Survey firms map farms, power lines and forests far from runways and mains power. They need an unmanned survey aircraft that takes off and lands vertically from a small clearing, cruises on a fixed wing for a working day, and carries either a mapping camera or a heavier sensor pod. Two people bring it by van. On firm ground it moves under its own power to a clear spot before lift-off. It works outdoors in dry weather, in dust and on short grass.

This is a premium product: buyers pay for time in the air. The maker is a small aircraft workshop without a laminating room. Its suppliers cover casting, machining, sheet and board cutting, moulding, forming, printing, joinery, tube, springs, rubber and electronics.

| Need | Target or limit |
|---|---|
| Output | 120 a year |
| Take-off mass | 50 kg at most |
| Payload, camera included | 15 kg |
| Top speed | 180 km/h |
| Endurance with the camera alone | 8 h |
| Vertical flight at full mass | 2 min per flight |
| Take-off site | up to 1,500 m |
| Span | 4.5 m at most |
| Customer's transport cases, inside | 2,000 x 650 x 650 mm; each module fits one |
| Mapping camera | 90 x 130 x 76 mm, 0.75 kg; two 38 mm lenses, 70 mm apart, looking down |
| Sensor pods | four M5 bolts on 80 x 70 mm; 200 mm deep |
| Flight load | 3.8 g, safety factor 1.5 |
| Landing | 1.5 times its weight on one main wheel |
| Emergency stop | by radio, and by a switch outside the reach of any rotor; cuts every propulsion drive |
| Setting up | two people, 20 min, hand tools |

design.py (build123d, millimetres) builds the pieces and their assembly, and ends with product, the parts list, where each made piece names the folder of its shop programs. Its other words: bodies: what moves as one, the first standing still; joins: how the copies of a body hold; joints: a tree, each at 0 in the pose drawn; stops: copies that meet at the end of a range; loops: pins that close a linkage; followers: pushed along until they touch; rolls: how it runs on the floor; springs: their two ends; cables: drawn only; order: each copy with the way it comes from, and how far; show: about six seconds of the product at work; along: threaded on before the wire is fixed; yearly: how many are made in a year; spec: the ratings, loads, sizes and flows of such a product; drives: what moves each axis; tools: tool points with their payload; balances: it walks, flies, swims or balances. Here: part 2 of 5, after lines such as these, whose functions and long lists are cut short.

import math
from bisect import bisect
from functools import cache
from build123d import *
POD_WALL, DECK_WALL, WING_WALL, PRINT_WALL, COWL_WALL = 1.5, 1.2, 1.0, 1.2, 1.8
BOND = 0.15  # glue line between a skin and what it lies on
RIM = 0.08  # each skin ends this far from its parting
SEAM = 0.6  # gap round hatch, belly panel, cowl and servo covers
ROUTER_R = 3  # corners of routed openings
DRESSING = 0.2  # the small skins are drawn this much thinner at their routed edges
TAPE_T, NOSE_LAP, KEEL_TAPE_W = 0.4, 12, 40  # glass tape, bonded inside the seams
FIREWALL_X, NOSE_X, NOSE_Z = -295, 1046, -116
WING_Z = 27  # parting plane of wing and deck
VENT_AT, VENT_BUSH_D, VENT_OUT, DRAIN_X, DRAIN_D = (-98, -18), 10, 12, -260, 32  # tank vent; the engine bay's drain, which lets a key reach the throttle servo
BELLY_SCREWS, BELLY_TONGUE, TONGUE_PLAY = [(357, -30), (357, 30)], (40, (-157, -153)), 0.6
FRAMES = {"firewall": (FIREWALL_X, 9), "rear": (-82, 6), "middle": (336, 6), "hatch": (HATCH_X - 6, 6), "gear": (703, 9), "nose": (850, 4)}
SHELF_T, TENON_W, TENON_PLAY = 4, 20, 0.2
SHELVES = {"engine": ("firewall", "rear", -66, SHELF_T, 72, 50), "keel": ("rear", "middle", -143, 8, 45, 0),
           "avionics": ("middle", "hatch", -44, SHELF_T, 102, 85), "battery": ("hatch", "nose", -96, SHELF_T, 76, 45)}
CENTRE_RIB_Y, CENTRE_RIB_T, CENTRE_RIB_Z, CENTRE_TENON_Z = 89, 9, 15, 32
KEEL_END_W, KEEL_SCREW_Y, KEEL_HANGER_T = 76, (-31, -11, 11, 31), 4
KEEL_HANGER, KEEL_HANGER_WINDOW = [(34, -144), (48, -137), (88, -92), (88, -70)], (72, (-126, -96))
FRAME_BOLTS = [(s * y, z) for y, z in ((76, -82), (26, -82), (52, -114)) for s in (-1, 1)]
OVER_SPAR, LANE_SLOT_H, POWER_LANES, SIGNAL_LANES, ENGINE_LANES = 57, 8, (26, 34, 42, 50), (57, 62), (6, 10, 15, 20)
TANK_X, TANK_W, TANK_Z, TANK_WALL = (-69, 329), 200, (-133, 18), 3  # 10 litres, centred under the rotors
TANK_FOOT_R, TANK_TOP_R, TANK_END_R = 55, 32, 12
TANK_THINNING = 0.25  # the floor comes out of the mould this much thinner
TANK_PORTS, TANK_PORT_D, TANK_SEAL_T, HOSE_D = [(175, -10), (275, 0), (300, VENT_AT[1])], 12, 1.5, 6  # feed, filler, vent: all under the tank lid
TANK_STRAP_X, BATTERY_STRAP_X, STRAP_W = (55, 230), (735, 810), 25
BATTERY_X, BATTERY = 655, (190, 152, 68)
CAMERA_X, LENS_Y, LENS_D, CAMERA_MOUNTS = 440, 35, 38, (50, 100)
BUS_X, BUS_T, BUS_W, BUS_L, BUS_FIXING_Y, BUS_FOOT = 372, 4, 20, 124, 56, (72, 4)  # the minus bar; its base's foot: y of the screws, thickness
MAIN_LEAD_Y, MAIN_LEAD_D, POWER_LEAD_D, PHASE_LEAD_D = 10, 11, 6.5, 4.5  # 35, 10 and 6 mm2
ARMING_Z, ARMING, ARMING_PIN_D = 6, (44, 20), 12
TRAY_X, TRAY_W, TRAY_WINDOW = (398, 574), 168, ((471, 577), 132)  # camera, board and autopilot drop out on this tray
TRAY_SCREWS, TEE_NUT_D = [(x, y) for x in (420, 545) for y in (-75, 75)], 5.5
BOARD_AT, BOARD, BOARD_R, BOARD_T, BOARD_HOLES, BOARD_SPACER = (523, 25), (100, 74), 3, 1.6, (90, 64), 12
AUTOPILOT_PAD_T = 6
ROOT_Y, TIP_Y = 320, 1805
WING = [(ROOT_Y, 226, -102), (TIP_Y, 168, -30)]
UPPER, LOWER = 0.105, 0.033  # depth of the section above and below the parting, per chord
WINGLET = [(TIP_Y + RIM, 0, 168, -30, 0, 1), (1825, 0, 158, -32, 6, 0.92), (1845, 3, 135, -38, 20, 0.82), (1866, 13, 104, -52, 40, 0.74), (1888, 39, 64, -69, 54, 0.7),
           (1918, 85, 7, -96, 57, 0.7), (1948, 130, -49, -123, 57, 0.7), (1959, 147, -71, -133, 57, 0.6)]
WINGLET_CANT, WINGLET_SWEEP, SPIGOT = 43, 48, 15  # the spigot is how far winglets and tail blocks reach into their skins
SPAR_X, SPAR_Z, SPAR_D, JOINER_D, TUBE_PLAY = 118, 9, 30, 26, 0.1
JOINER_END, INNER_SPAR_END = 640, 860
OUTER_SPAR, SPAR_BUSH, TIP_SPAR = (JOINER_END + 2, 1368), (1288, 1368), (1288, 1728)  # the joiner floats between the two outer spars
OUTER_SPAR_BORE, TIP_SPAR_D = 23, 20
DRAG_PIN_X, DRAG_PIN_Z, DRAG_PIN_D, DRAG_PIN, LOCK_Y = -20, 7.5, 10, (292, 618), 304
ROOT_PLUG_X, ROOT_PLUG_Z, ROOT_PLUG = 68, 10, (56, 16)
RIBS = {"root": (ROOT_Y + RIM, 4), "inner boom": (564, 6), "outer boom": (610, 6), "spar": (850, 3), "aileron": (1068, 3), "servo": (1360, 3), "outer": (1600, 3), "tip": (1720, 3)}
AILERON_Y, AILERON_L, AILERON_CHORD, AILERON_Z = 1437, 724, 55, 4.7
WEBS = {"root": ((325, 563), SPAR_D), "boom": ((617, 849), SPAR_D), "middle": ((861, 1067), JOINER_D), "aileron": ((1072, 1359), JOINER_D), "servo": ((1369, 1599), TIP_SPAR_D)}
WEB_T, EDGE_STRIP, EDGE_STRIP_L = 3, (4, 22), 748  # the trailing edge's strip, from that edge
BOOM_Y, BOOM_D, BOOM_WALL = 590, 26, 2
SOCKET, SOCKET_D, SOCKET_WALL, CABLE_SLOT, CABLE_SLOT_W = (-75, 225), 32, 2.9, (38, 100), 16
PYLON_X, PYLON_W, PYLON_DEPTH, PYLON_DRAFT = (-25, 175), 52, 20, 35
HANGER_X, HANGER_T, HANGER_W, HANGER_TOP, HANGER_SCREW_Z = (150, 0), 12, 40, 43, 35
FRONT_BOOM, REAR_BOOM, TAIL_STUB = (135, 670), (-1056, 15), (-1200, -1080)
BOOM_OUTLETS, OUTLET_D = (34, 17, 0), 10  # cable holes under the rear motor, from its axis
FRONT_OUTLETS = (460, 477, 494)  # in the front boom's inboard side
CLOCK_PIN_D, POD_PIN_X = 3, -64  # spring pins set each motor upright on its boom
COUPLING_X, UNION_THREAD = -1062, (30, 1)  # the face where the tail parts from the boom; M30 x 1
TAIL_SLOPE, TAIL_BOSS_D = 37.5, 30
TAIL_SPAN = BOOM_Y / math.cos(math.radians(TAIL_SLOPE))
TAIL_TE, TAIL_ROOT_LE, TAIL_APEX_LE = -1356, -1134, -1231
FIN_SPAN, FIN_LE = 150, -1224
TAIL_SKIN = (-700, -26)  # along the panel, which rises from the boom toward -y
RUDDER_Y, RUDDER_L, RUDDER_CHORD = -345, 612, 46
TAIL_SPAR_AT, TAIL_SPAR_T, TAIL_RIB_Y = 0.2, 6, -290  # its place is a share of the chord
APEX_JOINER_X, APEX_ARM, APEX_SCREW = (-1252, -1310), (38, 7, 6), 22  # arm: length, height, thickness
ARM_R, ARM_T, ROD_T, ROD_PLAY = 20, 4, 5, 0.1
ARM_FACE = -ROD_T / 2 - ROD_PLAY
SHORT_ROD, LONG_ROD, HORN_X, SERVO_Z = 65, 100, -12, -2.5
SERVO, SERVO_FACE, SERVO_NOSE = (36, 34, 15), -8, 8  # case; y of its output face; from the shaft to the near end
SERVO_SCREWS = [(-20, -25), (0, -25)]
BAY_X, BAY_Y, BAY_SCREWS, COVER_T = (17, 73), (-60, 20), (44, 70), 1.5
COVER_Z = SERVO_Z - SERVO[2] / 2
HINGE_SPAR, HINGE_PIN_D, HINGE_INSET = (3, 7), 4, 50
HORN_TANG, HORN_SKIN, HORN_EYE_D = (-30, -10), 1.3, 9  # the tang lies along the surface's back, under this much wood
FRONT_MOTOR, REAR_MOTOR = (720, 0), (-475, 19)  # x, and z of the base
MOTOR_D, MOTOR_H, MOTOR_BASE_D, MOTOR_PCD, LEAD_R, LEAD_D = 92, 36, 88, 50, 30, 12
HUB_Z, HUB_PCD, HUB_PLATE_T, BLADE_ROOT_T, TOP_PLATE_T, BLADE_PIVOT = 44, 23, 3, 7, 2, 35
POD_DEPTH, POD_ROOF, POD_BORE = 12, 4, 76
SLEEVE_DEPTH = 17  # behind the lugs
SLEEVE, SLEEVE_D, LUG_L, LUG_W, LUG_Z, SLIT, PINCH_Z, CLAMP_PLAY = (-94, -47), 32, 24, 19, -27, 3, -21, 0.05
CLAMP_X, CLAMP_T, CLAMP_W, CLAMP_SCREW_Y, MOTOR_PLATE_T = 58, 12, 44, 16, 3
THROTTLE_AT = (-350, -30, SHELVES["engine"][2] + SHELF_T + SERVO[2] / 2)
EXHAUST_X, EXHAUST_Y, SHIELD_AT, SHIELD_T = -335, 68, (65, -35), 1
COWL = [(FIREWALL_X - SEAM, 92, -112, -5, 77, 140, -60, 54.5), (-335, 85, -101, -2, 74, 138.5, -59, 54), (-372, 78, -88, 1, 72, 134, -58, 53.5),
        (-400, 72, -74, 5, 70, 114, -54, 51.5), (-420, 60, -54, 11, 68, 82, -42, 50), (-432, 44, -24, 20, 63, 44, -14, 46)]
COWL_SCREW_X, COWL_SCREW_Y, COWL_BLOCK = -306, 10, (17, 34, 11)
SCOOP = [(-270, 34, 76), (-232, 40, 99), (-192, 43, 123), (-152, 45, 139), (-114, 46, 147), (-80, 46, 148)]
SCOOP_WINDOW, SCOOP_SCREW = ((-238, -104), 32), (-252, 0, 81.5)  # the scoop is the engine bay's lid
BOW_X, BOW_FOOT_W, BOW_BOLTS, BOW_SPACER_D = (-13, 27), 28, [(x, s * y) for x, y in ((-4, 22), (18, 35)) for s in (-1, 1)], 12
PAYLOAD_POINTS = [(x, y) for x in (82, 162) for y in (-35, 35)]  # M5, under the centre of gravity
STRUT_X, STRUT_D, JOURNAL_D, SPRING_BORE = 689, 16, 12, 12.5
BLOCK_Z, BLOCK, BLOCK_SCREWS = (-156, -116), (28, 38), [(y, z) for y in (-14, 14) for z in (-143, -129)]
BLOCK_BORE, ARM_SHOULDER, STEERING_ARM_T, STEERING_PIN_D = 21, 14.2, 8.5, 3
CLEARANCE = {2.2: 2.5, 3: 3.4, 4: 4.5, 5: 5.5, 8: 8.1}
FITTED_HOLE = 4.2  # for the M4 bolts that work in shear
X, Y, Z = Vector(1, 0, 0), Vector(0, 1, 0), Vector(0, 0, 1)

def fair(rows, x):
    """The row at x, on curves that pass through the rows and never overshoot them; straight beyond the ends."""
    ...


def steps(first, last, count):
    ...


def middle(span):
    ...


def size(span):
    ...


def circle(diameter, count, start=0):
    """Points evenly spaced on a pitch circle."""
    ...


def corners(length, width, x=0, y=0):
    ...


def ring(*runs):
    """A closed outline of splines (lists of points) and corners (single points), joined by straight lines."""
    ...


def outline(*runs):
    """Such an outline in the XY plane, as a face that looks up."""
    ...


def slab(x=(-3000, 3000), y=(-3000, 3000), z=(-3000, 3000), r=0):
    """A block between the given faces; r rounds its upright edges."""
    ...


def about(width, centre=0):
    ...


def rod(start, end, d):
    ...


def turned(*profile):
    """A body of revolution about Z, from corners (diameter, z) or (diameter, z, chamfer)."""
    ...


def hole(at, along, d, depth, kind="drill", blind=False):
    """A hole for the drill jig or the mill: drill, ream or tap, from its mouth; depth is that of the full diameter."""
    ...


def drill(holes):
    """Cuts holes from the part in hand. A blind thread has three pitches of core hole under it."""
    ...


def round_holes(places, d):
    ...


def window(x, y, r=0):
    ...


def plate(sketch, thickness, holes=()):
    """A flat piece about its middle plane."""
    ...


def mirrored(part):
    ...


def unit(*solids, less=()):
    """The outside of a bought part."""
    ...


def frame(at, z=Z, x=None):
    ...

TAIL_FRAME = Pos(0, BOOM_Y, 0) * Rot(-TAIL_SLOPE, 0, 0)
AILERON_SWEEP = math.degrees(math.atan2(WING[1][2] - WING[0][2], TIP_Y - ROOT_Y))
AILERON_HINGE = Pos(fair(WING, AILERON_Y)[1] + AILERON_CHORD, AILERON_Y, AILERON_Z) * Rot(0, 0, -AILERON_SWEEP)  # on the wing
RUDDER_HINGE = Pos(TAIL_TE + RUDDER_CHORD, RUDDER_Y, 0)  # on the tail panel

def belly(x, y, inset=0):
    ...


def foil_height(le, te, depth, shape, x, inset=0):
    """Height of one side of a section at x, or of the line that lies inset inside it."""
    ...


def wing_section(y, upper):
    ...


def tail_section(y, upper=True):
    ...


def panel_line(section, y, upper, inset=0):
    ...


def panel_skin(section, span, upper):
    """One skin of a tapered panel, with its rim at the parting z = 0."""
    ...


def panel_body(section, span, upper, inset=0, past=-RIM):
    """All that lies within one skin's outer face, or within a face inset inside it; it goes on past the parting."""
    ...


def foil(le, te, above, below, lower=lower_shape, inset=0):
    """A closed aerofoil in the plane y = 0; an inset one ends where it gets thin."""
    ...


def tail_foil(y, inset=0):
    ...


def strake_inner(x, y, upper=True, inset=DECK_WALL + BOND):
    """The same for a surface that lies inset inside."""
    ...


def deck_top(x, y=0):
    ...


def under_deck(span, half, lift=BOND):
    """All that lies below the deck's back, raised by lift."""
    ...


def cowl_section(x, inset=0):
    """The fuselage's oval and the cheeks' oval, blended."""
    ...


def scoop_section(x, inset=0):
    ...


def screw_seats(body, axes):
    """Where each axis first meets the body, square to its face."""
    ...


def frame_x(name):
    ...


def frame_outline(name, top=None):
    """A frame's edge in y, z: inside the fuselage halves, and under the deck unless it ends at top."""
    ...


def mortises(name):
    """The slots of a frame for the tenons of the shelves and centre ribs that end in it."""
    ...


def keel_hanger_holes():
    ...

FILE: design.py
def make_keel_hanger():
    """A landing on one wheel at 1.5 g gives it 160 N m: 2.3 kN on an outer screw, and under 1 MPa in the glue"""
    with BuildSketch() as sketch:
        Polygon(*KEEL_HANGER, *[(-y, z) for y, z in KEEL_HANGER[::-1]], align=None)
        fillet(sketch.vertices(), 6)
        window(about(KEEL_HANGER_WINDOW[0]), KEEL_HANGER_WINDOW[1], 12)
        round_holes(FRAME_BOLTS, CLEARANCE[4])
    return plate(sketch, KEEL_HANGER_T, keel_hanger_holes())


def tape_notch(name):
    window(about(KEEL_TAPE_W + 1), (-200, max(belly(x, KEEL_TAPE_W / 2, POD_WALL + 2 * BOND + TAPE_T) for x in frame_x(name))))


def make_hatch_bulkhead():
    with BuildSketch() as sketch:
        add(frame_outline("hatch"))
        mortises("hatch")
        for side in (-1, 1):
            window(about(46, side * 55), (-30, 30), 12)
        window(about(ARMING[0] + TENON_PLAY), about(ARMING[1] + TENON_PLAY, ARMING_Z))
        window(about(170), (-84, -56), 12)
        window(about(130), (-143, -108), 16)
        window(about(BELLY_TONGUE[0] + 2 * TONGUE_PLAY), about(size(BELLY_TONGUE[1]) + 2 * TONGUE_PLAY, middle(BELLY_TONGUE[1])))
    return plate(sketch, FRAMES["hatch"][1])


STEERING = frame((STRUT_X, 0, BLOCK_Z[1] + STEERING_ARM_T - ARM_FACE), X, Y)
THROTTLE = frame(THROTTLE_AT, -Z, X)
STEERING_SERVO_Z = FRAMES["gear"][0] - STRUT_X - SERVO[2] / 2
STEERING_SERVO = STEERING * Pos(math.sqrt(SHORT_ROD ** 2 - STEERING_SERVO_Z ** 2), 0, STEERING_SERVO_Z)
THROTTLE_SERVO = THROTTLE * Pos(LONG_ROD, 0, 0)
GEAR_TENON_Y, SWITCH_LEAD_AT = 45, (84, -110)


def servo_screw_points(servo):
    return [(servo * Pos(*p)).position for p in SERVO_SCREWS]


def gear_frame_holes():
    t = FRAMES["gear"][1]
    places = [(p, 4) for p in BLOCK_SCREWS] + [((p.Y, p.Z), 3) for p in servo_screw_points(STEERING_SERVO)]
    return [hole((*p, t / 2), -Z, CLEARANCE[d], t) for p, d in places]


def make_gear_frame():
    z = SHELVES["battery"][2]
    with BuildSketch() as sketch:
        add(frame_outline("gear", z))
        with Locations(*[(s * GEAR_TENON_Y, z) for s in (-1, 1)]):
            Rectangle(TENON_W, 2 * SHELF_T)
        window((-72, -32), (-138, -108), 10)
        round_holes([SWITCH_LEAD_AT], 8)
        tape_notch("gear")
    return plate(sketch, FRAMES["gear"][1], gear_frame_holes())


def make_nose_frame():
    with BuildSketch() as sketch:
        add(frame_outline("nose", -46))
        mortises("nose")
        window(about(120), (-82, -58), 10)
        window(about(100), (-142, -106), 16)
        tape_notch("nose")
    return plate(sketch, FRAMES["nose"][1])


def shelf_x(name):
    return frame_x(SHELVES[name][0])[1], frame_x(SHELVES[name][1])[0]


def shelf_top(name):
    return SHELVES[name][2] + SHELVES[name][3]


def shelf_blank(name):
    """A shelf between its two frames, with two tenons through each."""
    first, last, _, _, half, y = SHELVES[name]
    whole = frame_x(first)[0], frame_x(last)[1]
    with Locations((middle(shelf_x(name)), 0)):
        Rectangle(size(shelf_x(name)), 2 * half)
    with Locations((middle(whole), y), (middle(whole), -y)):
        Rectangle(size(whole), TENON_W)


def make_engine_shelf():
    with BuildSketch() as sketch:
        shelf_blank("engine")
        round_holes([(p.X, p.Y) for p in servo_screw_points(THROTTLE_SERVO)], CLEARANCE[3])
        round_holes([VENT_AT], 8)
    return plate(sketch, SHELF_T)


CAMERA_POINTS, BOARD_POINTS = corners(*CAMERA_MOUNTS, CAMERA_X), corners(*BOARD_HOLES, *BOARD_AT)
BUS_BASE_POINTS = [(BUS_X, s * BUS_FOOT[0]) for s in (-1, 1)]


def make_avionics_shelf():
    with BuildSketch() as sketch:
        shelf_blank("avionics")
        round_holes(BUS_BASE_POINTS, CLEARANCE[3])
        round_holes(TRAY_SCREWS, TEE_NUT_D + TENON_PLAY)
        round_holes(CAMERA_POINTS, 7)  # room for the screws' heads
        window(TRAY_WINDOW[0], about(TRAY_WINDOW[1]), 3)
    return plate(sketch, SHELF_T)


CAMERA_LEAD_AT = (552, -16)


def make_avionics_tray():
    """Screwed under the shelf, through whose window board and autopilot stand up."""
    with BuildSketch() as sketch:
        with Locations((middle(TRAY_X), 0)):
            RectangleRounded(size(TRAY_X), TRAY_W, 6)
        round_holes(CAMERA_POINTS + BOARD_POINTS, CLEARANCE[3])
        round_holes(TRAY_SCREWS, CLEARANCE[4])
        window(about(16, CAMERA_LEAD_AT[0]), about(10, CAMERA_LEAD_AT[1]), 4)
    return plate(sketch, SHELF_T)


def make_battery_shelf():
    with BuildSketch() as sketch:
        shelf_blank("battery")
        for side in (-1, 1):
            window(about(FRAMES["gear"][1] + TENON_PLAY, middle(frame_x("gear"))), about(TENON_W + TENON_PLAY, side * GEAR_TENON_Y))
        window((606, 690), about(70), 15)
        window((730, 832), about(70), 15)
    return plate(sketch, SHELF_T)


KEEL_X = (frame_x("rear")[0], frame_x("middle")[1])


def keel_holes():
    t = SHELVES["keel"][3]
    return [hole((*p, t / 2), -Z, 5, t, "tap") for p in BOW_BOLTS + PAYLOAD_POINTS] + [hole((x, y, 0), X * s, 4, 13, "tap", True) for x, s in zip(KEEL_X, (1, -1)) for y in KEEL_SCREW_Y]


def make_keel_plate():
    """Carries the tank, the main bow and the payload points."""
    with BuildSketch() as sketch:
        with Locations((middle(KEEL_X), 0)):
            Rectangle(size(shelf_x("keel")), 2 * SHELVES["keel"][4])
            Rectangle(size(KEEL_X), KEEL_END_W)
        for x, width in (((-58, -20), 50), ((30, 68), 48), ((78, 168), 48), ((180, 248), 68), ((258, 318), 68)):
            window(x, about(width), 10)
    return plate(sketch, SHELVES["keel"][3], keel_holes())


def make_centre_rib():
    """Takes the wing sleeve's load to the two tank frames."""
    span, whole = shelf_x("keel"), KEEL_X
    top = [(x, WING_Z + strake_inner(x, CENTRE_RIB_Y + CENTRE_RIB_T / 2)) for x in steps(*span, 10)]
    with BuildSketch() as sketch:
        add(outline(top, (span[1], CENTRE_RIB_Z), (span[0], CENTRE_RIB_Z)))
        with Locations((middle(whole), CENTRE_TENON_Z)):
            Rectangle(size(whole), TENON_W)
        round_holes([(SPAR_X, WING_Z + SPAR_Z)], SPAR_D + TENON_PLAY)
        window((38, 92), (41, 57), 7)
        round_holes([(x, 42) for x in (-25, 200, 270)], 24)
    return plate(sketch, CENTRE_RIB_T)


def root_holes(slot=0):
    """What passes from stub to wing: drag pin and connector. A slot for the pin takes up any error in its distance from the spar."""
    with Locations((DRAG_PIN_X, DRAG_PIN_Z)):
        SlotCenterToCenter(slot, DRAG_PIN_D + TENON_PLAY, mode=Mode.SUBTRACT) if slot else Circle((DRAG_PIN_D + TENON_PLAY) / 2, mode=Mode.SUBTRACT)
    window(about(ROOT_PLUG[0] + TENON_PLAY, ROOT_PLUG_X), about(ROOT_PLUG[1] + TENON_PLAY, ROOT_PLUG_Z))
    window((-4, 32), (4, 16), 5)
    window((142, 198), (-2, 19), 9)


STUB_RIB = (ROOT_Y - RIM - RIBS["root"][1], ROOT_Y - RIM)


def make_stub_rib():
    le, te = fair(WING, ROOT_Y)
    places = [le - 5 - (le - te - 30) * (1 - math.cos(a)) for a in steps(0, math.pi / 2, 12)]
    top, bottom = ([(x, way * min(strake_inner(x, y, way > 0) for y in STUB_RIB)) for x in places] for way in (1, -1))
    with BuildSketch() as sketch:
        add(outline(top, bottom[::-1]))
        round_holes([(SPAR_X, SPAR_Z)], SPAR_D + TENON_PLAY)
        root_holes(1)
    return plate(sketch, size(STUB_RIB))


LOCK_BLOCK = (16, 2 * (STUB_RIB[0] - LOCK_Y), 16)


def lock_block_holes():
    return [hole((0, -LOCK_BLOCK[1] / 2, 0), Y, DRAG_PIN_D + 0.1, LOCK_BLOCK[1]), hole((0, 0, -LOCK_BLOCK[2] / 2), Z, CLEARANCE[5], LOCK_BLOCK[2] / 2)]


def make_lock_block():
    """Takes the wing's drag pin and the screw that locks it. Block and pin are bonded with the wing in place and that screw in"""
    with BuildPart() as block:
        Box(*LOCK_BLOCK)
        drill(lock_block_holes())
    return block.part


def tank_section(grow=0, lower=0):
    with BuildSketch(Plane.YZ) as sketch:
        with Locations((0, middle(TANK_Z) - lower / 2)):
            Rectangle(TANK_W + 2 * grow, size(TANK_Z) + 2 * grow + lower)
        fillet(sketch.vertices().group_by(Axis.Y)[0], TANK_FOOT_R + grow)
        fillet(sketch.vertices().group_by(Axis.Y)[-1], TANK_TOP_R + grow)
    return sketch.sketch


def tank_body(inset=0, lower=0):
    with BuildPart() as body:
        extrude(Pos(TANK_X[0] + inset, 0, 0) * tank_section(-inset, lower), size(TANK_X) - 2 * inset, dir=X)
        ends = body.edges().group_by(Axis.X)
        fillet(ends[0] + ends[-1], TANK_END_R - inset)
    return body.part


def tank_holes():
    return [hole((*p, TANK_Z[1]), -Z, TANK_PORT_D, TANK_WALL + 3) for p in TANK_PORTS]


def make_fuel_tank():
    with BuildPart() as tank:
        add(tank_body())
        add(tank_body(TANK_WALL, TANK_THINNING), mode=Mode.SUBTRACT)
        drill(tank_holes())
    return tank.part


TANK_PAD_T = TANK_Z[0] - shelf_top("keel")


def make_tank_pad():
    with BuildSketch() as sketch:
        RectangleRounded(STRAP_W, 2 * SHELVES["keel"][4], 3)
    return plate(sketch, TANK_PAD_T)


def make_autopilot_pad():
    with BuildSketch() as sketch:
        RectangleRounded(80, 40, 5)
    return plate(sketch, AUTOPILOT_PAD_T)


def make_tank_strap():
    under = SHELVES["keel"][2]
    with BuildPart() as loop:
        for grow, mode in ((1.1, Mode.ADD), (0.1, Mode.SUBTRACT)):
            with BuildSketch(Plane.YZ) as sketch:
                with Locations((0, (under + TANK_Z[1]) / 2)):
                    Rectangle(TANK_W + 2 * grow, TANK_Z[1] - under + 2 * grow)
                fillet(sketch.vertices().group_by(Axis.Y)[0], TANK_FOOT_R + grow)
                fillet(sketch.vertices().group_by(Axis.Y)[-1], TANK_TOP_R + grow)
            extrude(amount=STRAP_W / 2, both=True, mode=mode)
    return loop.part


def make_battery_strap():
    z = SHELVES["battery"][2], shelf_top("battery") + BATTERY[2]
    return unit(slab(about(STRAP_W), about(BATTERY[1] + 2), (z[0] - 1, z[1] + 1)), less=[slab(y=about(BATTERY[1]), z=z)])


def make_scoop():
    """Feeds cooling air through the deck to the engine bay. Its tongue slides under the deck, and a sunk screw holds its tail."""
    first, last, edge, seat = SCOOP[0][0], SCOOP[-1][0], SCOOP_WINDOW[0][1], Pos(SCOOP_SCREW)
    under, bridge = deck_top(edge, 15) - DECK_WALL - 0.5, deck_top(edge) + 3
    room = Solid.make_loft([scoop_section(x, COWL_WALL) for x in steps(first + 8, last + 1, 6)])
    with BuildPart() as scoop:
        add(Solid.make_loft([scoop_section(x) for x in steps(first, last, 6)]))
        add(room - [seat * rod((0, 0, -40), (0, 0, 20), 13), slab(about(20, edge), z=(0, bridge))], mode=Mode.SUBTRACT)
        add([under_deck((first - 4, last + 4), 52), seat * turned((0, -6), (CLEARANCE[4], -6), (CLEARANCE[4], 0), (8.4, 0), (8.4, 20), (0, 20))], mode=Mode.SUBTRACT)
        with BuildSketch(Plane.XZ):
            Polygon((edge - 8, bridge - 1), (edge - 8, under - 3), (edge + 8, under - 3), (edge + 8, under - 1.5), (edge + 5, under), (edge - 1, under), (edge - 1, bridge - 1), align=None)
        extrude(amount=15, both=True)
    return scoop.part


SCOOP_INSERT = Pos(SCOOP_SCREW) * Pos(0, 0, -5)


def make_scoop_block():
    """Bonded under the deck, with a brass insert for the scoop's screw"""
    with BuildPart() as block:
        add(SCOOP_INSERT * slab(about(20), about(24), (-10, 5), 4))
        add(under_deck(about(24, SCOOP_SCREW[0]), 14, -DECK_WALL - BOND), mode=Mode.INTERSECT)
        add(SCOOP_INSERT * rod((0, 0, 5), (0, 0, -11), 5), mode=Mode.SUBTRACT)
    return block.part


COWL_X = (COWL[-1][0], COWL[0][0])


@cache
def cowl_body(inset=0):
    """The cowl's outside, or the room in it; both run on a little past its ends."""
    rear, front = COWL_X[0] - 0.5, COWL_X[1] + 0.5
    return Solid.make_loft([cowl_section(front + (rear - front) * math.sin(a) / math.sin(1.2), inset) for a in steps(0, 1.2, 16)])


@cache
def cowl_screws(way):
    """The seats of two screws on top (1) or below (-1)"""
    return screw_seats(cowl_body(), [Axis((COWL_SCREW_X, s * COWL_SCREW_Y, 200 * way), -Z * way) for s in (-1, 1)])


def cowl_notches():
    """For the exhaust pipes"""
    with BuildPart() as notches:
        with BuildSketch(Plane.XY.offset(-130)):
            with Locations((EXHAUST_X + 17, EXHAUST_Y), (EXHAUST_X + 17, -EXHAUST_Y)):
                Trapezoid(30, 60, 88, rotation=90)
            fillet(vertices().group_by(Axis.X)[0], 10)
        extrude(amount=80)
    return notches.part.solids()


def cowl_holes():
    seats = [Plane(seat) for way in (1, -1) for seat in cowl_screws(way)]
    return [hole(seat.origin, -seat.z_dir, CLEARANCE[4], 3) for seat in seats]


def make_cowl():
    """Its cheeks stand out from the fuselage as the cylinders' air inlets; the air leaves round the hub."""
    with BuildPart() as cowl:
        add(cowl_body())
        add(slab(COWL_X), mode=Mode.INTERSECT)
        add([cowl_body(COWL_WALL), *cowl_notches()], mode=Mode.SUBTRACT)
        drill(cowl_holes())
    return cowl.part


def cowl_block(way):
    """Bonded to the firewall, with two brass inserts for the cowl's screws"""
    length, width, depth = COWL_BLOCK
    z = cowl_screws(way)[0].position.Z - way * depth
    with BuildPart() as block:
        add(Pos(0, 0, -way * RIM) * cowl_body(COWL_WALL))
        add(slab((FIREWALL_X - length, FIREWALL_X), about(width), sorted((z, 200 * way))), mode=Mode.INTERSECT)
        add([seat * rod((0, 0, 0), (0, 0, -depth - 5), 5) for seat in cowl_screws(way)], mode=Mode.SUBTRACT)
    return block.part


def make_upper_cowl_block():
    return cowl_block(1)


def make_lower_cowl_block():
    return cowl_block(-1)


def make_heat_shield():
    """Between a muffler and the firewall"""
    with BuildSketch() as sketch:
        RectangleRounded(36, 44, 8)
    return plate(sketch, SHIELD_T)


PITOT_SEAT, PITOT_NIPPLE_Y = 6.1, 1.7


def make_nose_cone():
    with BuildPart() as cone:
        add(turned((PITOT_SEAT, -8), (16, -8, 0.5), (16, 0), (22, 0), (22, 0.5), (8, 9), (PITOT_SEAT, 9)))
    return cone.part


BUS_TERMINALS = [(BUS_X, y) for y in (-MAIN_LEAD_Y, *[s * lane for s in (1, -1) for lane in POWER_LANES[::2]], MAIN_LEAD_Y)]  # battery, the four controllers, charger
BUS_FIXINGS = [(BUS_X, s * BUS_FIXING_Y) for s in (-1, 1)]
BUS_TOP = ARMING_Z - MAIN_LEAD_D / 2
BUS_BASE_TOP = BUS_TOP - BUS_T


def make_bus_bar():
    """Each lug is bolted to it with a lock nut, so that no plastic lies in a terminal's clamp"""
    with BuildSketch() as sketch:
        with Locations((BUS_X, 0)):
            RectangleRounded(BUS_W, BUS_L, 3)
        round_holes(BUS_TERMINALS, CLEARANCE[5])
        round_holes(BUS_FIXINGS, CLEARANCE[4])
    return plate(sketch, BUS_T)


def make_bus_base():
    """Carries the bar by its ends, level with the battery's lead; its pockets keep the terminals' nuts from turning"""
    floor = shelf_top("avionics")
    with BuildPart() as base:
        with BuildSketch(Plane.XY.offset(floor)):
            with Locations((BUS_X, 0)):
                RectangleRounded(BUS_W - 4, BUS_L + 2, 4)
        extrude(amount=BUS_BASE_TOP - floor)
        with BuildSketch(Plane.XY.offset(floor)):
            with Locations((BUS_X, 0)):
                SlotOverall(2 * BUS_FOOT[0] + 12, 12, rotation=90)
            round_holes(BUS_BASE_POINTS, CLEARANCE[3])
        extrude(amount=BUS_FOOT[1])
        add(slab(y=about(BUS_L - 22), z=(floor + BUS_FOOT[1], BUS_BASE_TOP - 10)), mode=Mode.SUBTRACT)
        add([Pos(*p, BUS_BASE_TOP) * pocket for p in BUS_TERMINALS for pocket in (hexagon(8.4, -6.5, 1), rod((0, 0, -11), (0, 0, -6), 6))], mode=Mode.SUBTRACT)
        add([rod((*p, BUS_BASE_TOP + 1), (*p, BUS_BASE_TOP - 10), 5) for p in BUS_FIXINGS], mode=Mode.SUBTRACT)
    return base.part


def make_power_board():
    """24 V in; a fused way for each pair of servos and the camera, 5 V for the autopilot, 7.4 V for the ignition, and the outputs that cut ignition and contactor"""
    with BuildPart() as board:
        with BuildSketch():
            RectangleRounded(*BOARD, BOARD_R)
            round_holes(corners(*BOARD_HOLES), 3.2)
        extrude(amount=BOARD_T)
    return board.part


# ================================================================ Wings, tail and their drives

def surface_notch(length, open_end=False):
    """What a skin gives up to a control surface, in the hinge's frame."""
    return slab((-90, 0), (-length / 2 - 1, length / 2 + 1 + 30 * open_end), about(120), 1.5)


def bay_window():
    return slab(about(size(BAY_X) + SEAM, middle(BAY_X)), about(size(BAY_Y) + SEAM, middle(BAY_Y)), about(120), ROUTER_R)


def pylon(inset=0):
    """The blister of the lower skin that beds the boom socket"""
    grow = math.tan(math.radians(PYLON_DRAFT)) * (PYLON_DEPTH - 1)
    def plan(z, more):
        with BuildSketch(Plane.XY.offset(z)) as sketch:
            with Locations((middle(PYLON_X), BOOM_Y)):
                RectangleRounded(size(PYLON_X) + 2 * more, PYLON_W + 2 * more, 20 + more)
        return sketch.sketch.face().outer_wire()
    sink = inset * math.tan(math.radians(45 - PYLON_DRAFT / 2))
    return Solid.make_loft([plan(inset - PYLON_DEPTH, -sink), plan(inset - 1, grow - sink)], ruled=True)


def boom_opening():
    """What is routed from the pylon: the socket's bed, and a window for each hanger."""
    with BuildSketch() as sketch:
        with Locations((middle(PYLON_X), BOOM_Y)):
            Rectangle(size(PYLON_X) + 28, SOCKET_D - 1)
        with Locations(*[(x, BOOM_Y) for x in HANGER_X]):
            Rectangle(HANGER_T + 3, HANGER_W + 3)
        fillet(sketch.vertices(), ROUTER_R)
    return sketch.sketch.face()


WING_SKIN = (ROOT_Y + RIM, TIP_Y - RIM)


@cache
def make_wing_top_left():
    with BuildPart() as skin:
        add(panel_skin(wing_section, WING_SKIN, True))
        add(AILERON_HINGE * surface_notch(AILERON_L, True), mode=Mode.SUBTRACT)
    return skin.part


@cache
def make_wing_bottom_left():
    with BuildPart() as skin:
        add(panel_body(wing_section, WING_SKIN, False))
        add(pylon())
        add([panel_body(wing_section, (WING_SKIN[0] - 1, WING_SKIN[1] + 1), False, WING_WALL, 1), pylon(WING_WALL)], mode=Mode.SUBTRACT)
        add([AILERON_HINGE * surface_notch(AILERON_L, True), AILERON_HINGE * bay_window()], mode=Mode.SUBTRACT)
        extrude(boom_opening(), 30, dir=-Z, mode=Mode.SUBTRACT)
    return skin.part


def make_wing_top_right():
    return mirrored(make_wing_top_left())


def make_wing_bottom_right():
    return mirrored(make_wing_bottom_left())


def inside_panel(section, x, y):
    """Top and bottom of the room between a panel's skins, less the glue lines."""
    return [way * foil_height(*section(y, way > 0), x, WING_WALL + BOND) for way in (1, -1)]


def rib_outline(section, y, front, rear, relief=(0, 0)):
    """relief: the stretch where its lower edge stays clear of the skin."""
    places = [front - (front - rear) * (1 - math.cos(a)) for a in steps(0, math.pi / 2, 12)]
    top, bottom = ([(x, inside_panel(section, x, y)[k]) for x in places] for k in (0, 1))
    bottom = [(x, z + SEAM * (relief[0] < x < relief[1])) for x, z in bottom]
    return outline(top, bottom[::-1])


def hinge_line_x(y, offset):
    """x at the station y of a line that lies offset ahead of the aileron's hinge."""
    return fair(WING, y)[1] + AILERON_CHORD + offset / math.cos(math.radians(AILERON_SWEEP))


def rib(name):
    """Ribs beside the aileron end at the hinge spar; the others run on toward the trailing edge."""
    first, thick = RIBS[name]
    y = first + thick
    le, te = fair(WING, y)
    short = first > AILERON_Y - AILERON_L / 2
    with BuildSketch() as sketch:
        add(rib_outline(wing_section, y, le - (3 if name == "root" else NOSE_LAP + 1), hinge_line_x(y, HINGE_SPAR[1]) if short else te + 24, about(size(PYLON_X) + 40, middle(PYLON_X)) if "boom" in name else (0, 0)))
        round_holes([(SPAR_X, SPAR_Z)], (SPAR_D if y < INNER_SPAR_END else (JOINER_D if y < OUTER_SPAR[1] else TIP_SPAR_D) - TUBE_PLAY) + TENON_PLAY)
        if name == "root":
            root_holes()
        elif "boom" in name:
            round_holes([(DRAG_PIN_X, DRAG_PIN_Z)], DRAG_PIN_D + TENON_PLAY)
            round_holes([(x, HANGER_SCREW_Z - WING_Z) for x in HANGER_X], CLEARANCE[4])
            window((38, 96), (1, 14), 5)
        else:
            window((38, 96), (1, 13), 5)
        if le > 185 and name != "root":
            round_holes([(le - 40 + 8 * ("boom" in name), SPAR_Z)], 14)
    return plate(sketch, thick)


def make_root_rib():
    return rib("root")


def make_inner_boom_rib():
    return rib("inner boom")


def make_outer_boom_rib():
    return rib("outer boom")


def make_spar_rib():
    return rib("spar")


def make_aileron_rib():
    return rib("aileron")


def make_servo_rib():
    return rib("servo")


def make_outer_rib():
    return rib("outer")


def make_tip_rib():
    return rib("tip")


def web_x(name):
    return about(WEB_T, SPAR_X - WEBS[name][1] / 2 - TUBE_PLAY - WEB_T / 2)


def web(name):
    edges = [(y, *(way * min(abs(inside_panel(wing_section, x, y)[k]) for x in web_x(name)) for k, way in enumerate((1, -1)))) for y in WEBS[name][0]]
    with BuildSketch() as sketch:
        Polygon(*[(y, bottom) for y, _, bottom in edges], *[(y, top) for y, top, _ in edges[::-1]], align=None)
    return plate(sketch, WEB_T)


def make_root_web():
    return web("root")


def make_boom_web():
    return web("boom")


def make_middle_web():
    return web("middle")


def make_aileron_web():
    return web("aileron")


def make_servo_web():
    return web("servo")


def nose_tape(section, span):
    """Lapped on both skins inside a panel's leading edge: it closes the torsion box."""
    def nose(inset, grow):
        line = lambda y, upper: panel_line(section, y, upper, inset)[:7]
        return Solid.make_loft([ring(line(y, True), line(y, False)[::-1]) for y in (span[0] - grow, span[1] + grow)], ruled=True)
    lap = [(section(y, True)[0] - NOSE_LAP, y, -60) for y in (span[0] - 2, span[1] + 2)]
    behind = Solid.extrude(Face(Wire.make_polygon([*lap, *[(x - 200, y, z) for x, y, z in lap[::-1]]])), Z * 120)
    return unit(nose(WING_WALL + BOND + RIM, 0), less=[nose(WING_WALL + BOND + RIM + TAPE_T, 1), behind])


@cache
def make_wing_tape_left():
    return nose_tape(wing_section, (sum(RIBS["root"]) + 1, TIP_Y - SPIGOT - 1))


def make_wing_tape_right():
    return mirrored(make_wing_tape_left())


EDGE_STRIP_Y = ROOT_Y + 2 + EDGE_STRIP_L / 2
EDGE_STRIP_FRAME = Pos(fair(WING, EDGE_STRIP_Y)[1], EDGE_STRIP_Y, 0) * Rot(0, 0, -AILERON_SWEEP)  # on the wing


def edge_strip_section():
    y = RIBS["aileron"][0]
    return [(x, 0) for x in EDGE_STRIP] + [(x, round(inside_panel(wing_section, fair(WING, y)[1] + x, y)[0], 1)) for x in EDGE_STRIP[::-1]]


def make_edge_strip():
    """A wedge between the skins, which closes the trailing edge inboard of the aileron"""
    with BuildPart() as strip:
        with BuildSketch(Plane.XZ):
            Polygon(*edge_strip_section(), align=None)
        extrude(amount=EDGE_STRIP_L / 2, both=True)
    return strip.part


def hinge_places(length):
    return [-length / 2 + HINGE_INSET, -HINGE_INSET * 1.6, HINGE_INSET * 1.6, length / 2 - HINGE_INSET]


def hinge_spar(section, hinge, span, length):
    """The strip that closes a panel ahead of its control surface, drawn in the hinge's y and z."""
    def edges(y):
        at = (hinge * Pos(HINGE_SPAR[0], y, 0)).position
        return [(y, z - at.Z) for z in inside_panel(section, at.X, at.Y)]
    top, bottom = zip(*(edges(y) for y in steps(*span, 4)))
    with BuildSketch() as sketch:
        add(outline(list(top), list(bottom[::-1])))
        round_holes([(y, 0) for y in hinge_places(length)], HINGE_PIN_D + TENON_PLAY)
    return plate(sketch, size(HINGE_SPAR))


def make_aileron_spar():
    first = (sum(RIBS["aileron"]) - AILERON_Y + 0.5) / math.cos(math.radians(AILERON_SWEEP))
    return hinge_spar(wing_section, AILERON_HINGE, (first, AILERON_L / 2), AILERON_L)


def make_rudder_spar():
    return hinge_spar(tail_section, RUDDER_HINGE, (TAIL_SKIN[0] + SPIGOT + BOND - RUDDER_Y, TAIL_SKIN[1] - SPIGOT - BOND - RUDDER_Y), RUDDER_L)


def surface_section(section, hinge, chord):
    """Six corners (x, z) of a control surface: a bevelled nose behind the hinge, then the panel's own wedge."""
    at, shoulder = hinge.position, -5.5
    top, bottom = (way * foil_height(*section(at.Y, way > 0), at.X + shoulder) - at.Z for way in (1, -1))
    edge = WING_WALL + BOND
    return [(-3, 3), (shoulder, round(top, 1)), (-chord, edge - at.Z), (-chord, -edge - at.Z), (shoulder, round(bottom, 1)), (-3, -3)]


AILERON_SECTION = surface_section(wing_section, AILERON_HINGE, AILERON_CHORD)
RUDDER_SECTION = surface_section(tail_section, RUDDER_HINGE, RUDDER_CHORD)


def surface_holes(length):
    return [hole((-3, y, 0), -X, HINGE_PIN_D + 0.1, 14, blind=True) for y in hinge_places(length)]


def back_slope(section):
    return math.degrees(math.atan2(section[1][1] - section[2][1], section[1][0] - section[2][0]))


def surface_back(section):
    """The frame of a control surface's upper face, from its shoulder."""
    return Pos(section[1][0], 0, section[1][1]) * Rot(0, -back_slope(section), 0)


def control_surface(section, length):
    with BuildPart() as surface:
        with BuildSketch(Plane.XZ):
            Polygon(*section, align=None)
        extrude(amount=length / 2, both=True)
        with BuildSketch(Plane(surface_back(section) * Pos(middle(HORN_TANG), 0, -HORN_SKIN))):
            SlotCenterToCenter(size(HORN_TANG), ARM_T + TENON_PLAY)
        extrude(amount=-20, mode=Mode.SUBTRACT)  # slot for the horn
        drill(surface_holes(length))
    return surface.part


def make_aileron():
    return control_surface(AILERON_SECTION, AILERON_L)


def make_ruddervator():
    return control_surface(RUDDER_SECTION, RUDDER_L)


def horn_holes():
    return [hole((HORN_X, -ARM_R, ARM_T / 2), -Z, 3, ARM_T, "tap")]


def horn(section):
    """Drawn in the side view, from the hinge; its tang is bonded in the surface's slot."""
    rear, front = HORN_TANG
    tang = [(surface_back(section) * Pos(x, 0, -depth)).position for x, depth in ((rear, 9), (rear, HORN_SKIN + BOND), (front, HORN_SKIN + BOND), (front, 14))]
    with BuildSketch() as sketch:
        Polygon(*[(p.X, p.Z) for p in tang], (HORN_X + 3, -ARM_R), (HORN_X - 3, -ARM_R - 3), align=None)
        with Locations((HORN_X, -ARM_R)):
            Circle(HORN_EYE_D / 2)
    return plate(sketch, ARM_T, horn_holes())


def make_aileron_horn():
    return horn(AILERON_SECTION)


def make_rudder_horn():
    return horn(RUDDER_SECTION)


SURFACE_DRIVE = Pos(HORN_X, ARM_T / 2 - ARM_FACE, 0)
SURFACE_SERVO = SURFACE_DRIVE * Pos(math.sqrt(SHORT_ROD ** 2 - SERVO_Z ** 2), 0, SERVO_Z)
BAY = Pos(middle(BAY_X), middle(BAY_Y), COVER_Z)


def make_servo_frame():
    """Stands in the skin's window, with two legs bonded to the hinge spar"""
    height = 15.5
    with BuildPart() as bay:
        with BuildSketch():
            RectangleRounded(size(BAY_X), size(BAY_Y), ROUTER_R)
            RectangleRounded(size(BAY_X) - 5, size(BAY_Y) - 20, 2, mode=Mode.SUBTRACT)
        extrude(amount=height)
        add([slab((HINGE_SPAR[1] - middle(BAY_X), 1 - size(BAY_X) / 2), about(24, s * 22), (4.5, height)) for s in (-1, 1)])
        add(slab(about(28), about(100), (3, height + 1)), mode=Mode.SUBTRACT)  # cable way
        add([rod((*p, -1), (*p, 9), 1.8) for p in corners(*BAY_SCREWS)], mode=Mode.SUBTRACT)
    return bay.part


def make_servo_cover():
    """Carries the servo; its arm stands out through the slot."""
    x, y, _ = SURFACE_SERVO.position - BAY.position
    with BuildSketch() as sketch:
        RectangleRounded(size(BAY_X), size(BAY_Y), ROUTER_R)
        round_holes(corners(*BAY_SCREWS), CLEARANCE[2.2])
        round_holes([(x + a, y + b) for a, b in SERVO_SCREWS], CLEARANCE[3])
        window(about(22, x), about(ARM_T + 2, y + ARM_FACE - ARM_T / 2), 2)
    return plate(sketch, COVER_T)


def drag_pin_holes():
    return [hole((0, -DRAG_PIN_D / 2, LOCK_Y - DRAG_PIN[0]), Y, 4, DRAG_PIN_D, "tap")]

def drag_pin_body():
    """z runs outboard from its tapered nose."""
    return turned((0, 0), (DRAG_PIN_D - 4, 0), (DRAG_PIN_D, 4), (DRAG_PIN_D, size(DRAG_PIN), 0.5), (0, size(DRAG_PIN)))


def make_drag_pin():
    with BuildPart() as pin:
        add(drag_pin_body())
        drill(drag_pin_holes())
    return pin.part


WINGLET_FRAME = Pos(0, TIP_Y, 0) * Rot(WINGLET_CANT, 0, 0) * Rot(0, 0, WINGLET_SWEEP)  # on the wing: y runs from the root's nose to the tip


def winglet_section(row, inset=0):
    y, z, le, te, cant, depth = row
    return WINGLET_FRAME.inverse() * Pos(0, y, z) * Rot(cant, 0, 0) * foil(le - 2 * inset, te, UPPER * depth, LOWER * depth, inset=inset)


@cache
def make_winglet_left():
    rows = [fair([(k, *row) for k, row in enumerate(WINGLET)], k) for k in steps(0, len(WINGLET) - 1, 21)]
    le, te = WINGLET[0][2:4]

    def spigot(inset, span):
        body = Solid.extrude(Face(Pos(0, span[0], 0) * foil(le, te, UPPER, LOWER, inset=inset)), Y * size(span))
        return WINGLET_FRAME.inverse() * (body & slab(x=(hinge_line_x(TIP_Y, HINGE_SPAR[1] + inset), 300)))
    with BuildPart() as winglet:
        add(Solid.make_loft([winglet_section(row) for row in rows]))
        add(spigot(WING_WALL + BOND, (TIP_Y - SPIGOT, TIP_Y + 1)))
        add(Solid.make_loft([winglet_section(row, PRINT_WALL) for row in [(TIP_Y + 3, *rows[0][1:]), *rows[1:-3]]]), mode=Mode.SUBTRACT)
        add(spigot(WING_WALL + BOND + 2, (TIP_Y - SPIGOT - 1, TIP_Y + 6)), mode=Mode.SUBTRACT)
    return winglet.part


def make_winglet_right():
    return mirrored(make_winglet_left())


def tail_skin(upper):
    openings = [surface_notch(RUDDER_L), *[bay_window()] * (not upper)]
    inside = panel_body(tail_section, TAIL_SKIN, upper, WING_WALL - DRESSING, 1)
    with BuildPart() as skin:
        add(panel_skin(tail_section, TAIL_SKIN, upper))
        for opening in openings:
            box = opening.bounding_box()
            add(inside & RUDDER_HINGE * slab((box.min.X - 1, box.max.X + 1), (box.min.Y - 1, box.max.Y + 1)), mode=Mode.SUBTRACT)
            add(RUDDER_HINGE * opening, mode=Mode.SUBTRACT)
    return skin.part


@cache
def make_tail_outer_left():
    return tail_skin(True)


@cache
def make_tail_inner_left():
    return tail_skin(False)


def make_tail_outer_right():
    return mirrored(make_tail_outer_left())


def make_tail_inner_right():
    return mirrored(make_tail_inner_left())


def make_tail_tape():
    return nose_tape(tail_section, (TAIL_SKIN[0] + SPIGOT + 1, TAIL_SKIN[1] - SPIGOT - 1))


def tail_spar_point(y):
    le = tail_section(y)[0]
    return Vector(le - TAIL_SPAR_AT * (le - TAIL_TE), y, 0)


TAIL_SPAR = [tail_spar_point(y) for y in (TAIL_SKIN[0] + SPIGOT + 1, TAIL_SKIN[1] - SPIGOT - 1)]


def make_tail_spar():
    length = (TAIL_SPAR[1] - TAIL_SPAR[0]).length
    thin, thick = (inside_panel(tail_section, p.X + TAIL_SPAR_T / 2, p.Y)[0] for p in TAIL_SPAR)
    with BuildSketch() as sketch:
        Polygon((0, -thin), (length, -thick), (length, thick), (0, thin), align=None)
    return plate(sketch, TAIL_SPAR_T)


def make_tail_rib():
    with BuildSketch() as sketch:
        add(rib_outline(tail_section, TAIL_RIB_Y - 1.5, tail_spar_point(TAIL_RIB_Y - 1.5).X - TAIL_SPAR_T / 2 - 0.1, RUDDER_HINGE.position.X + HINGE_SPAR[1]))
        window(about(40, RUDDER_HINGE.position.X + middle(BAY_X)), about(9), 4)
    return plate(sketch, 3)


def tail_spigot(y, way):
    """Reaches from a block's face at y into the skins."""
    return Solid.make_loft([tail_foil(y + way * k, WING_WALL + BOND) for k in (-1, SPIGOT)], ruled=True) & slab(x=(RUDDER_HINGE.position.X + 1, 0))


def make_tail_root():
    """The boom's socket, with the fin that carries the panel on below it."""
    face, front, bore = TAIL_SKIN[1] + RIM, TAIL_ROOT_LE + 2, BOOM_D + 2 * BOND
    aft, depth = frame((front, 0, 0), -X, Y), front - TAIL_STUB[0]
    room = Solid.make_loft([tail_foil(y, PRINT_WALL + 0.2) for y in (face + 3, 0, FIN_SPAN - 2)], ruled=True)
    way_in = Solid.make_loft([tail_foil(y, WING_WALL + BOND + 2) for y in (face - SPIGOT - 1, face + 5)], ruled=True) & slab(x=(RUDDER_HINGE.position.X + 3, 0))
    with BuildPart() as root:
        add(Solid.make_loft([tail_foil(y) for y in (face, 0, FIN_SPAN)], ruled=True))
        add(tail_spigot(face, -1))
        add([room, way_in], mode=Mode.SUBTRACT)
        add(aft * turned((0, 0), (TAIL_BOSS_D - 1, 0), (TAIL_BOSS_D, 2), (TAIL_BOSS_D, 80), (27, 125), (15, 180), (4, 218), (0, 218)))
        add(aft * turned((0, -1), (bore, -1), (bore, depth), (18, depth), (18, depth + 2), (26.5, depth + 2), (23.5, 125), (12, 178), (0, 178)), mode=Mode.SUBTRACT)
        add(slab(about(50, RUDDER_HINGE.position.X + middle(BAY_X)), about(36), about(11)), mode=Mode.SUBTRACT)  # cable way
    return root.part


APEX_SEAT = 5.5  # the screws' seats above the panel's middle plane


@cache
def make_apex_left():
    """Mitred on the centre line, with a slot for each of the two joiners."""
    face = TAIL_SKIN[0] - RIM
    with BuildPart() as block:
        add(Solid.make_loft([tail_foil(y) for y in (face, -TAIL_SPAN - 12)], ruled=True))
        add(tail_spigot(face, 1))
        add(TAIL_FRAME.inverse() * slab(y=(-50, RIM)), mode=Mode.SUBTRACT)
        for x in APEX_JOINER_X:
            add(slab(about(APEX_ARM[2] + 0.4, x), (-TAIL_SPAN - 20, APEX_ARM[0] + 1 - TAIL_SPAN), about(APEX_ARM[1] + 0.3)), mode=Mode.SUBTRACT)
            add(Pos(x, APEX_SCREW - TAIL_SPAN, 0) * turned((0, -5), (CLEARANCE[3], -5), (CLEARANCE[3], APEX_SEAT), (6.5, APEX_SEAT), (6.5, 12), (0, 12)), mode=Mode.SUBTRACT)
    return block.part


def make_apex_right():
    return mirrored(make_apex_left())


def apex_joiner_holes():
    c, s = math.cos(math.radians(TAIL_SLOPE)), math.sin(math.radians(TAIL_SLOPE))
    return [hole(Vector(k * c, -s, 0) * APEX_SCREW + Vector(k * s, c, 0) * APEX_ARM[1] / 2, (-k * s, -c, 0), 3, APEX_ARM[1], "tap") for k in (1, -1)]


def make_apex_joiner():
    length, height, thick = APEX_ARM
    c, s = math.cos(math.radians(TAIL_SLOPE)), math.sin(math.radians(TAIL_SLOPE))
    end = lambda k, way: (k * (length * c + way * height / 2 * s), -length * s + way * height / 2 * c)
    with BuildSketch() as sketch:
        Polygon((0, height / 2 / c), end(-1, 1), end(-1, -1), (0, -height / 2 / c), end(1, -1), end(1, 1), align=None)
        fillet(sketch.vertices().filter_by_position(Axis.X, -1, 1), 1)
    return plate(sketch, thick, apex_joiner_holes())


# ================================================================ Booms

def tube(span, d, wall, holes=()):
    """A length of tube along x."""
    with BuildPart() as piece:
        with BuildSketch(Plane.YZ.offset(span[0])):
            Circle(d / 2)
            Circle(d / 2 - wall, mode=Mode.SUBTRACT)
        extrude(amount=size(span))
        drill(holes)
    return piece.part


def cross_hole(x, across, d=FITTED_HOLE):
    return hole((x, -across / 2, 0), Y, d, across)


def socket_holes():
    return [cross_hole(x, SOCKET_D) for x in HANGER_X]


def cable_slot(grow=0):
    return slab(about(size(CABLE_SLOT) + 2 * grow, middle(CABLE_SLOT)), about(CABLE_SLOT_W + 2 * grow), (0, SOCKET_D), CABLE_SLOT_W / 2 - 0.5 + grow)


def make_boom_socket():
    """Between the two booms it alone carries the rotors' 103 N m: about 100 MPa beside the slot."""
    with BuildPart() as socket:
        add(tube(SOCKET, SOCKET_D, SOCKET_WALL, socket_holes()))
        add(cable_slot(), mode=Mode.SUBTRACT)
    return socket.part


def front_boom_holes():
    return [cross_hole(HANGER_X[0], BOOM_D), cross_hole(FRONT_MOTOR[0] + POD_PIN_X, BOOM_D, CLOCK_PIN_D)] + [hole((x, -BOOM_D / 2, 0), Y, OUTLET_D, 5) for x in FRONT_OUTLETS]


def rear_boom_holes():
    pins = [cross_hole(REAR_MOTOR[0] + s * CLAMP_X, BOOM_D, CLOCK_PIN_D) for s in (-1, 1)]
    return [cross_hole(HANGER_X[1], BOOM_D), *pins] + [hole((REAR_MOTOR[0] + x, 0, -BOOM_D / 2), Z, OUTLET_D, 5) for x in BOOM_OUTLETS]


def make_front_boom():
    return tube(FRONT_BOOM, BOOM_D, BOOM_WALL, front_boom_holes())


def make_rear_boom():
    return tube(REAR_BOOM, BOOM_D, BOOM_WALL, rear_boom_holes())


def make_tail_stub():
    return tube(TAIL_STUB, BOOM_D, BOOM_WALL)


def hanger_holes():
    return [hole((-HANGER_W / 2, 0, 0), X, FITTED_HOLE, HANGER_W)] + [hole((s * HANGER_W / 2, HANGER_SCREW_Z, 0), X * -s, 4, 11, "tap", True) for s in (-1, 1)]


def make_boom_hanger():
    with BuildSketch() as sketch:
        Circle(HANGER_W / 2)
        Rectangle(HANGER_W, HANGER_TOP, align=(Align.CENTER, Align.MIN))
        Circle((SOCKET_D + TUBE_PLAY) / 2, mode=Mode.SUBTRACT)
    return plate(sketch, HANGER_T, hanger_holes())


# The three parts of the tail coupling have z pointing aft from the face where they part.
COUPLING_BORE, COUPLING_NOSE, NUT_BACK = 15, 20, -13
O_RING, O_RING_GROOVE = 1.5, (-10.5, -8.5)  # squeezed a fifth on the boom, it keeps the nut from shaking loose


def make_coupling_spigot():
    plug, nose, flange = BOOM_D - 2 * BOOM_WALL - TUBE_PLAY, COUPLING_NOSE - 0.06, COUPLING_X - REAR_BOOM[0]
    with BuildPart() as spigot:
        add(turned((COUPLING_BORE, -36), (plug, -36, 0.6), (plug, flange), (28.5, flange), (28.5, 0), (nose, 0), (nose, 8, 0.6), (COUPLING_BORE, 8)))
    return spigot.part


def make_coupling_sleeve():
    d, seat, floor = UNION_THREAD[0], BOOM_D + TUBE_PLAY, COUPLING_X - TAIL_STUB[1]
    with BuildPart() as sleeve:
        add(turned((COUPLING_NOSE, 0, 0.5), (d, 0, 0.8), (d, 13), (28.5, 13), (28.5, 36, 0.4), (seat, 36, 0.4), (seat, floor), (COUPLING_BORE, floor), (COUPLING_BORE, 9), (COUPLING_NOSE, 9)))
    return sleeve.part


def make_union_nut():
    """Knurled outside."""
    d, lip, bore = UNION_THREAD[0], COUPLING_X - REAR_BOOM[0], BOOM_D + 0.4
    with BuildPart() as nut:
        add(turned((bore, NUT_BACK), (34, NUT_BACK, 1.5), (34, 13, 1), (d, 13), (d, 0), (d + 0.4, 0), (d + 0.4, lip), (bore, lip)))
        add(rod((0, 0, O_RING_GROOVE[0]), (0, 0, O_RING_GROOVE[1]), BOOM_D + 1.6 * O_RING), mode=Mode.SUBTRACT)
    return nut.part


# ================================================================ Lift motors, their mounts and the rotors

MOTOR_POINTS, LEAD_POINTS, HUB_POINTS = circle(MOTOR_PCD, 4, 45), circle(2 * LEAD_R, 4), circle(HUB_PCD, 4, 45)
PINCH_X = (SLEEVE[0] + 6, SLEEVE[0] + LUG_L - 6)
POD_SLIT_L = 38


def pinch_holes(at, along):
    """A clamp screw's way: clear through the near lug, tapped in the far one."""
    at, along, lug = Vector(at), Vector(along), (LUG_W - SLIT) / 2
    return [hole(at - along * LUG_W / 2, along, CLEARANCE[4], lug), hole(at + along * LUG_W / 2, -along, 4, lug, "tap")]


def pod_jig_holes():
    return [h for x in PINCH_X for h in pinch_holes((x, 0, PINCH_Z), Y)] + [cross_hole(POD_PIN_X, SLEEVE_D, CLOCK_PIN_D)]


def pod_roof_holes():
    return [hole((*p, -POD_ROOF), Z, d, POD_ROOF) for points, d in ((MOTOR_POINTS, CLEARANCE[4]), (LEAD_POINTS[1::2], LEAD_D)) for p in points]


def lugged_ring(d, plane=Plane.XY):
    """A ring's outside, with the clamp's lugs below it."""
    with BuildSketch(plane) as sketch:
        Circle(d / 2)
        Rectangle(LUG_W, -LUG_Z, align=(Align.CENTER, Align.MAX))
        fillet(sketch.vertices().filter_by_position(Axis.Y, LUG_Z + 1, -1), 5.5)
    return sketch.sketch


def pod_flank():
    """From the shoulder beside the sleeve to where it touches the pod's round."""
    r, corner = MOTOR_BASE_D / 2, Vector(SLEEVE[1], SLEEVE_D / 2 + 3)
    return corner, (corner.normalized() * r).rotate(Axis.Z, -math.degrees(math.acos(r / corner.length)))


def pod_plan():
    corner, touch = pod_flank()
    with BuildSketch() as sketch:
        with BuildLine():
            ThreePointArc(touch, (MOTOR_BASE_D / 2, 0), (touch.X, -touch.Y))
            Polyline(touch, corner, (corner.X, -corner.Y), (touch.X, -touch.Y))
        make_face()
    return sketch.sketch


def make_motor_pod():
    """Clamps on the front boom's end, and carries the motor; it is open below."""
    with BuildPart() as pod:
        extrude(lugged_ring(SLEEVE_D, Plane.YZ.offset(SLEEVE[0])), size(SLEEVE), dir=X)
        add(slab((SLEEVE[0] + LUG_L, 0), z=(-40, -SLEEVE_DEPTH)), mode=Mode.SUBTRACT)
        extrude(pod_plan(), POD_DEPTH, dir=-Z)
        with BuildSketch(Plane.XY.offset(-POD_ROOF)):
            Circle(POD_BORE / 2)
        extrude(amount=-POD_DEPTH, mode=Mode.SUBTRACT)
        add(rod((SLEEVE[0] - 1, 0, 0), (FRONT_BOOM[1] - FRONT_MOTOR[0], 0, 0), BOOM_D + CLAMP_PLAY), mode=Mode.SUBTRACT)
        with BuildSketch(Plane.XY.offset(LUG_Z)):
            with Locations((SLEEVE[0], 0)):
                SlotOverall(2 * POD_SLIT_L, SLIT)
        extrude(amount=-LUG_Z, mode=Mode.SUBTRACT)
        drill(pod_jig_holes() + pod_roof_holes())
    return pod.part


SADDLE_SCREW_SEAT = 3.5  # from the controller's face
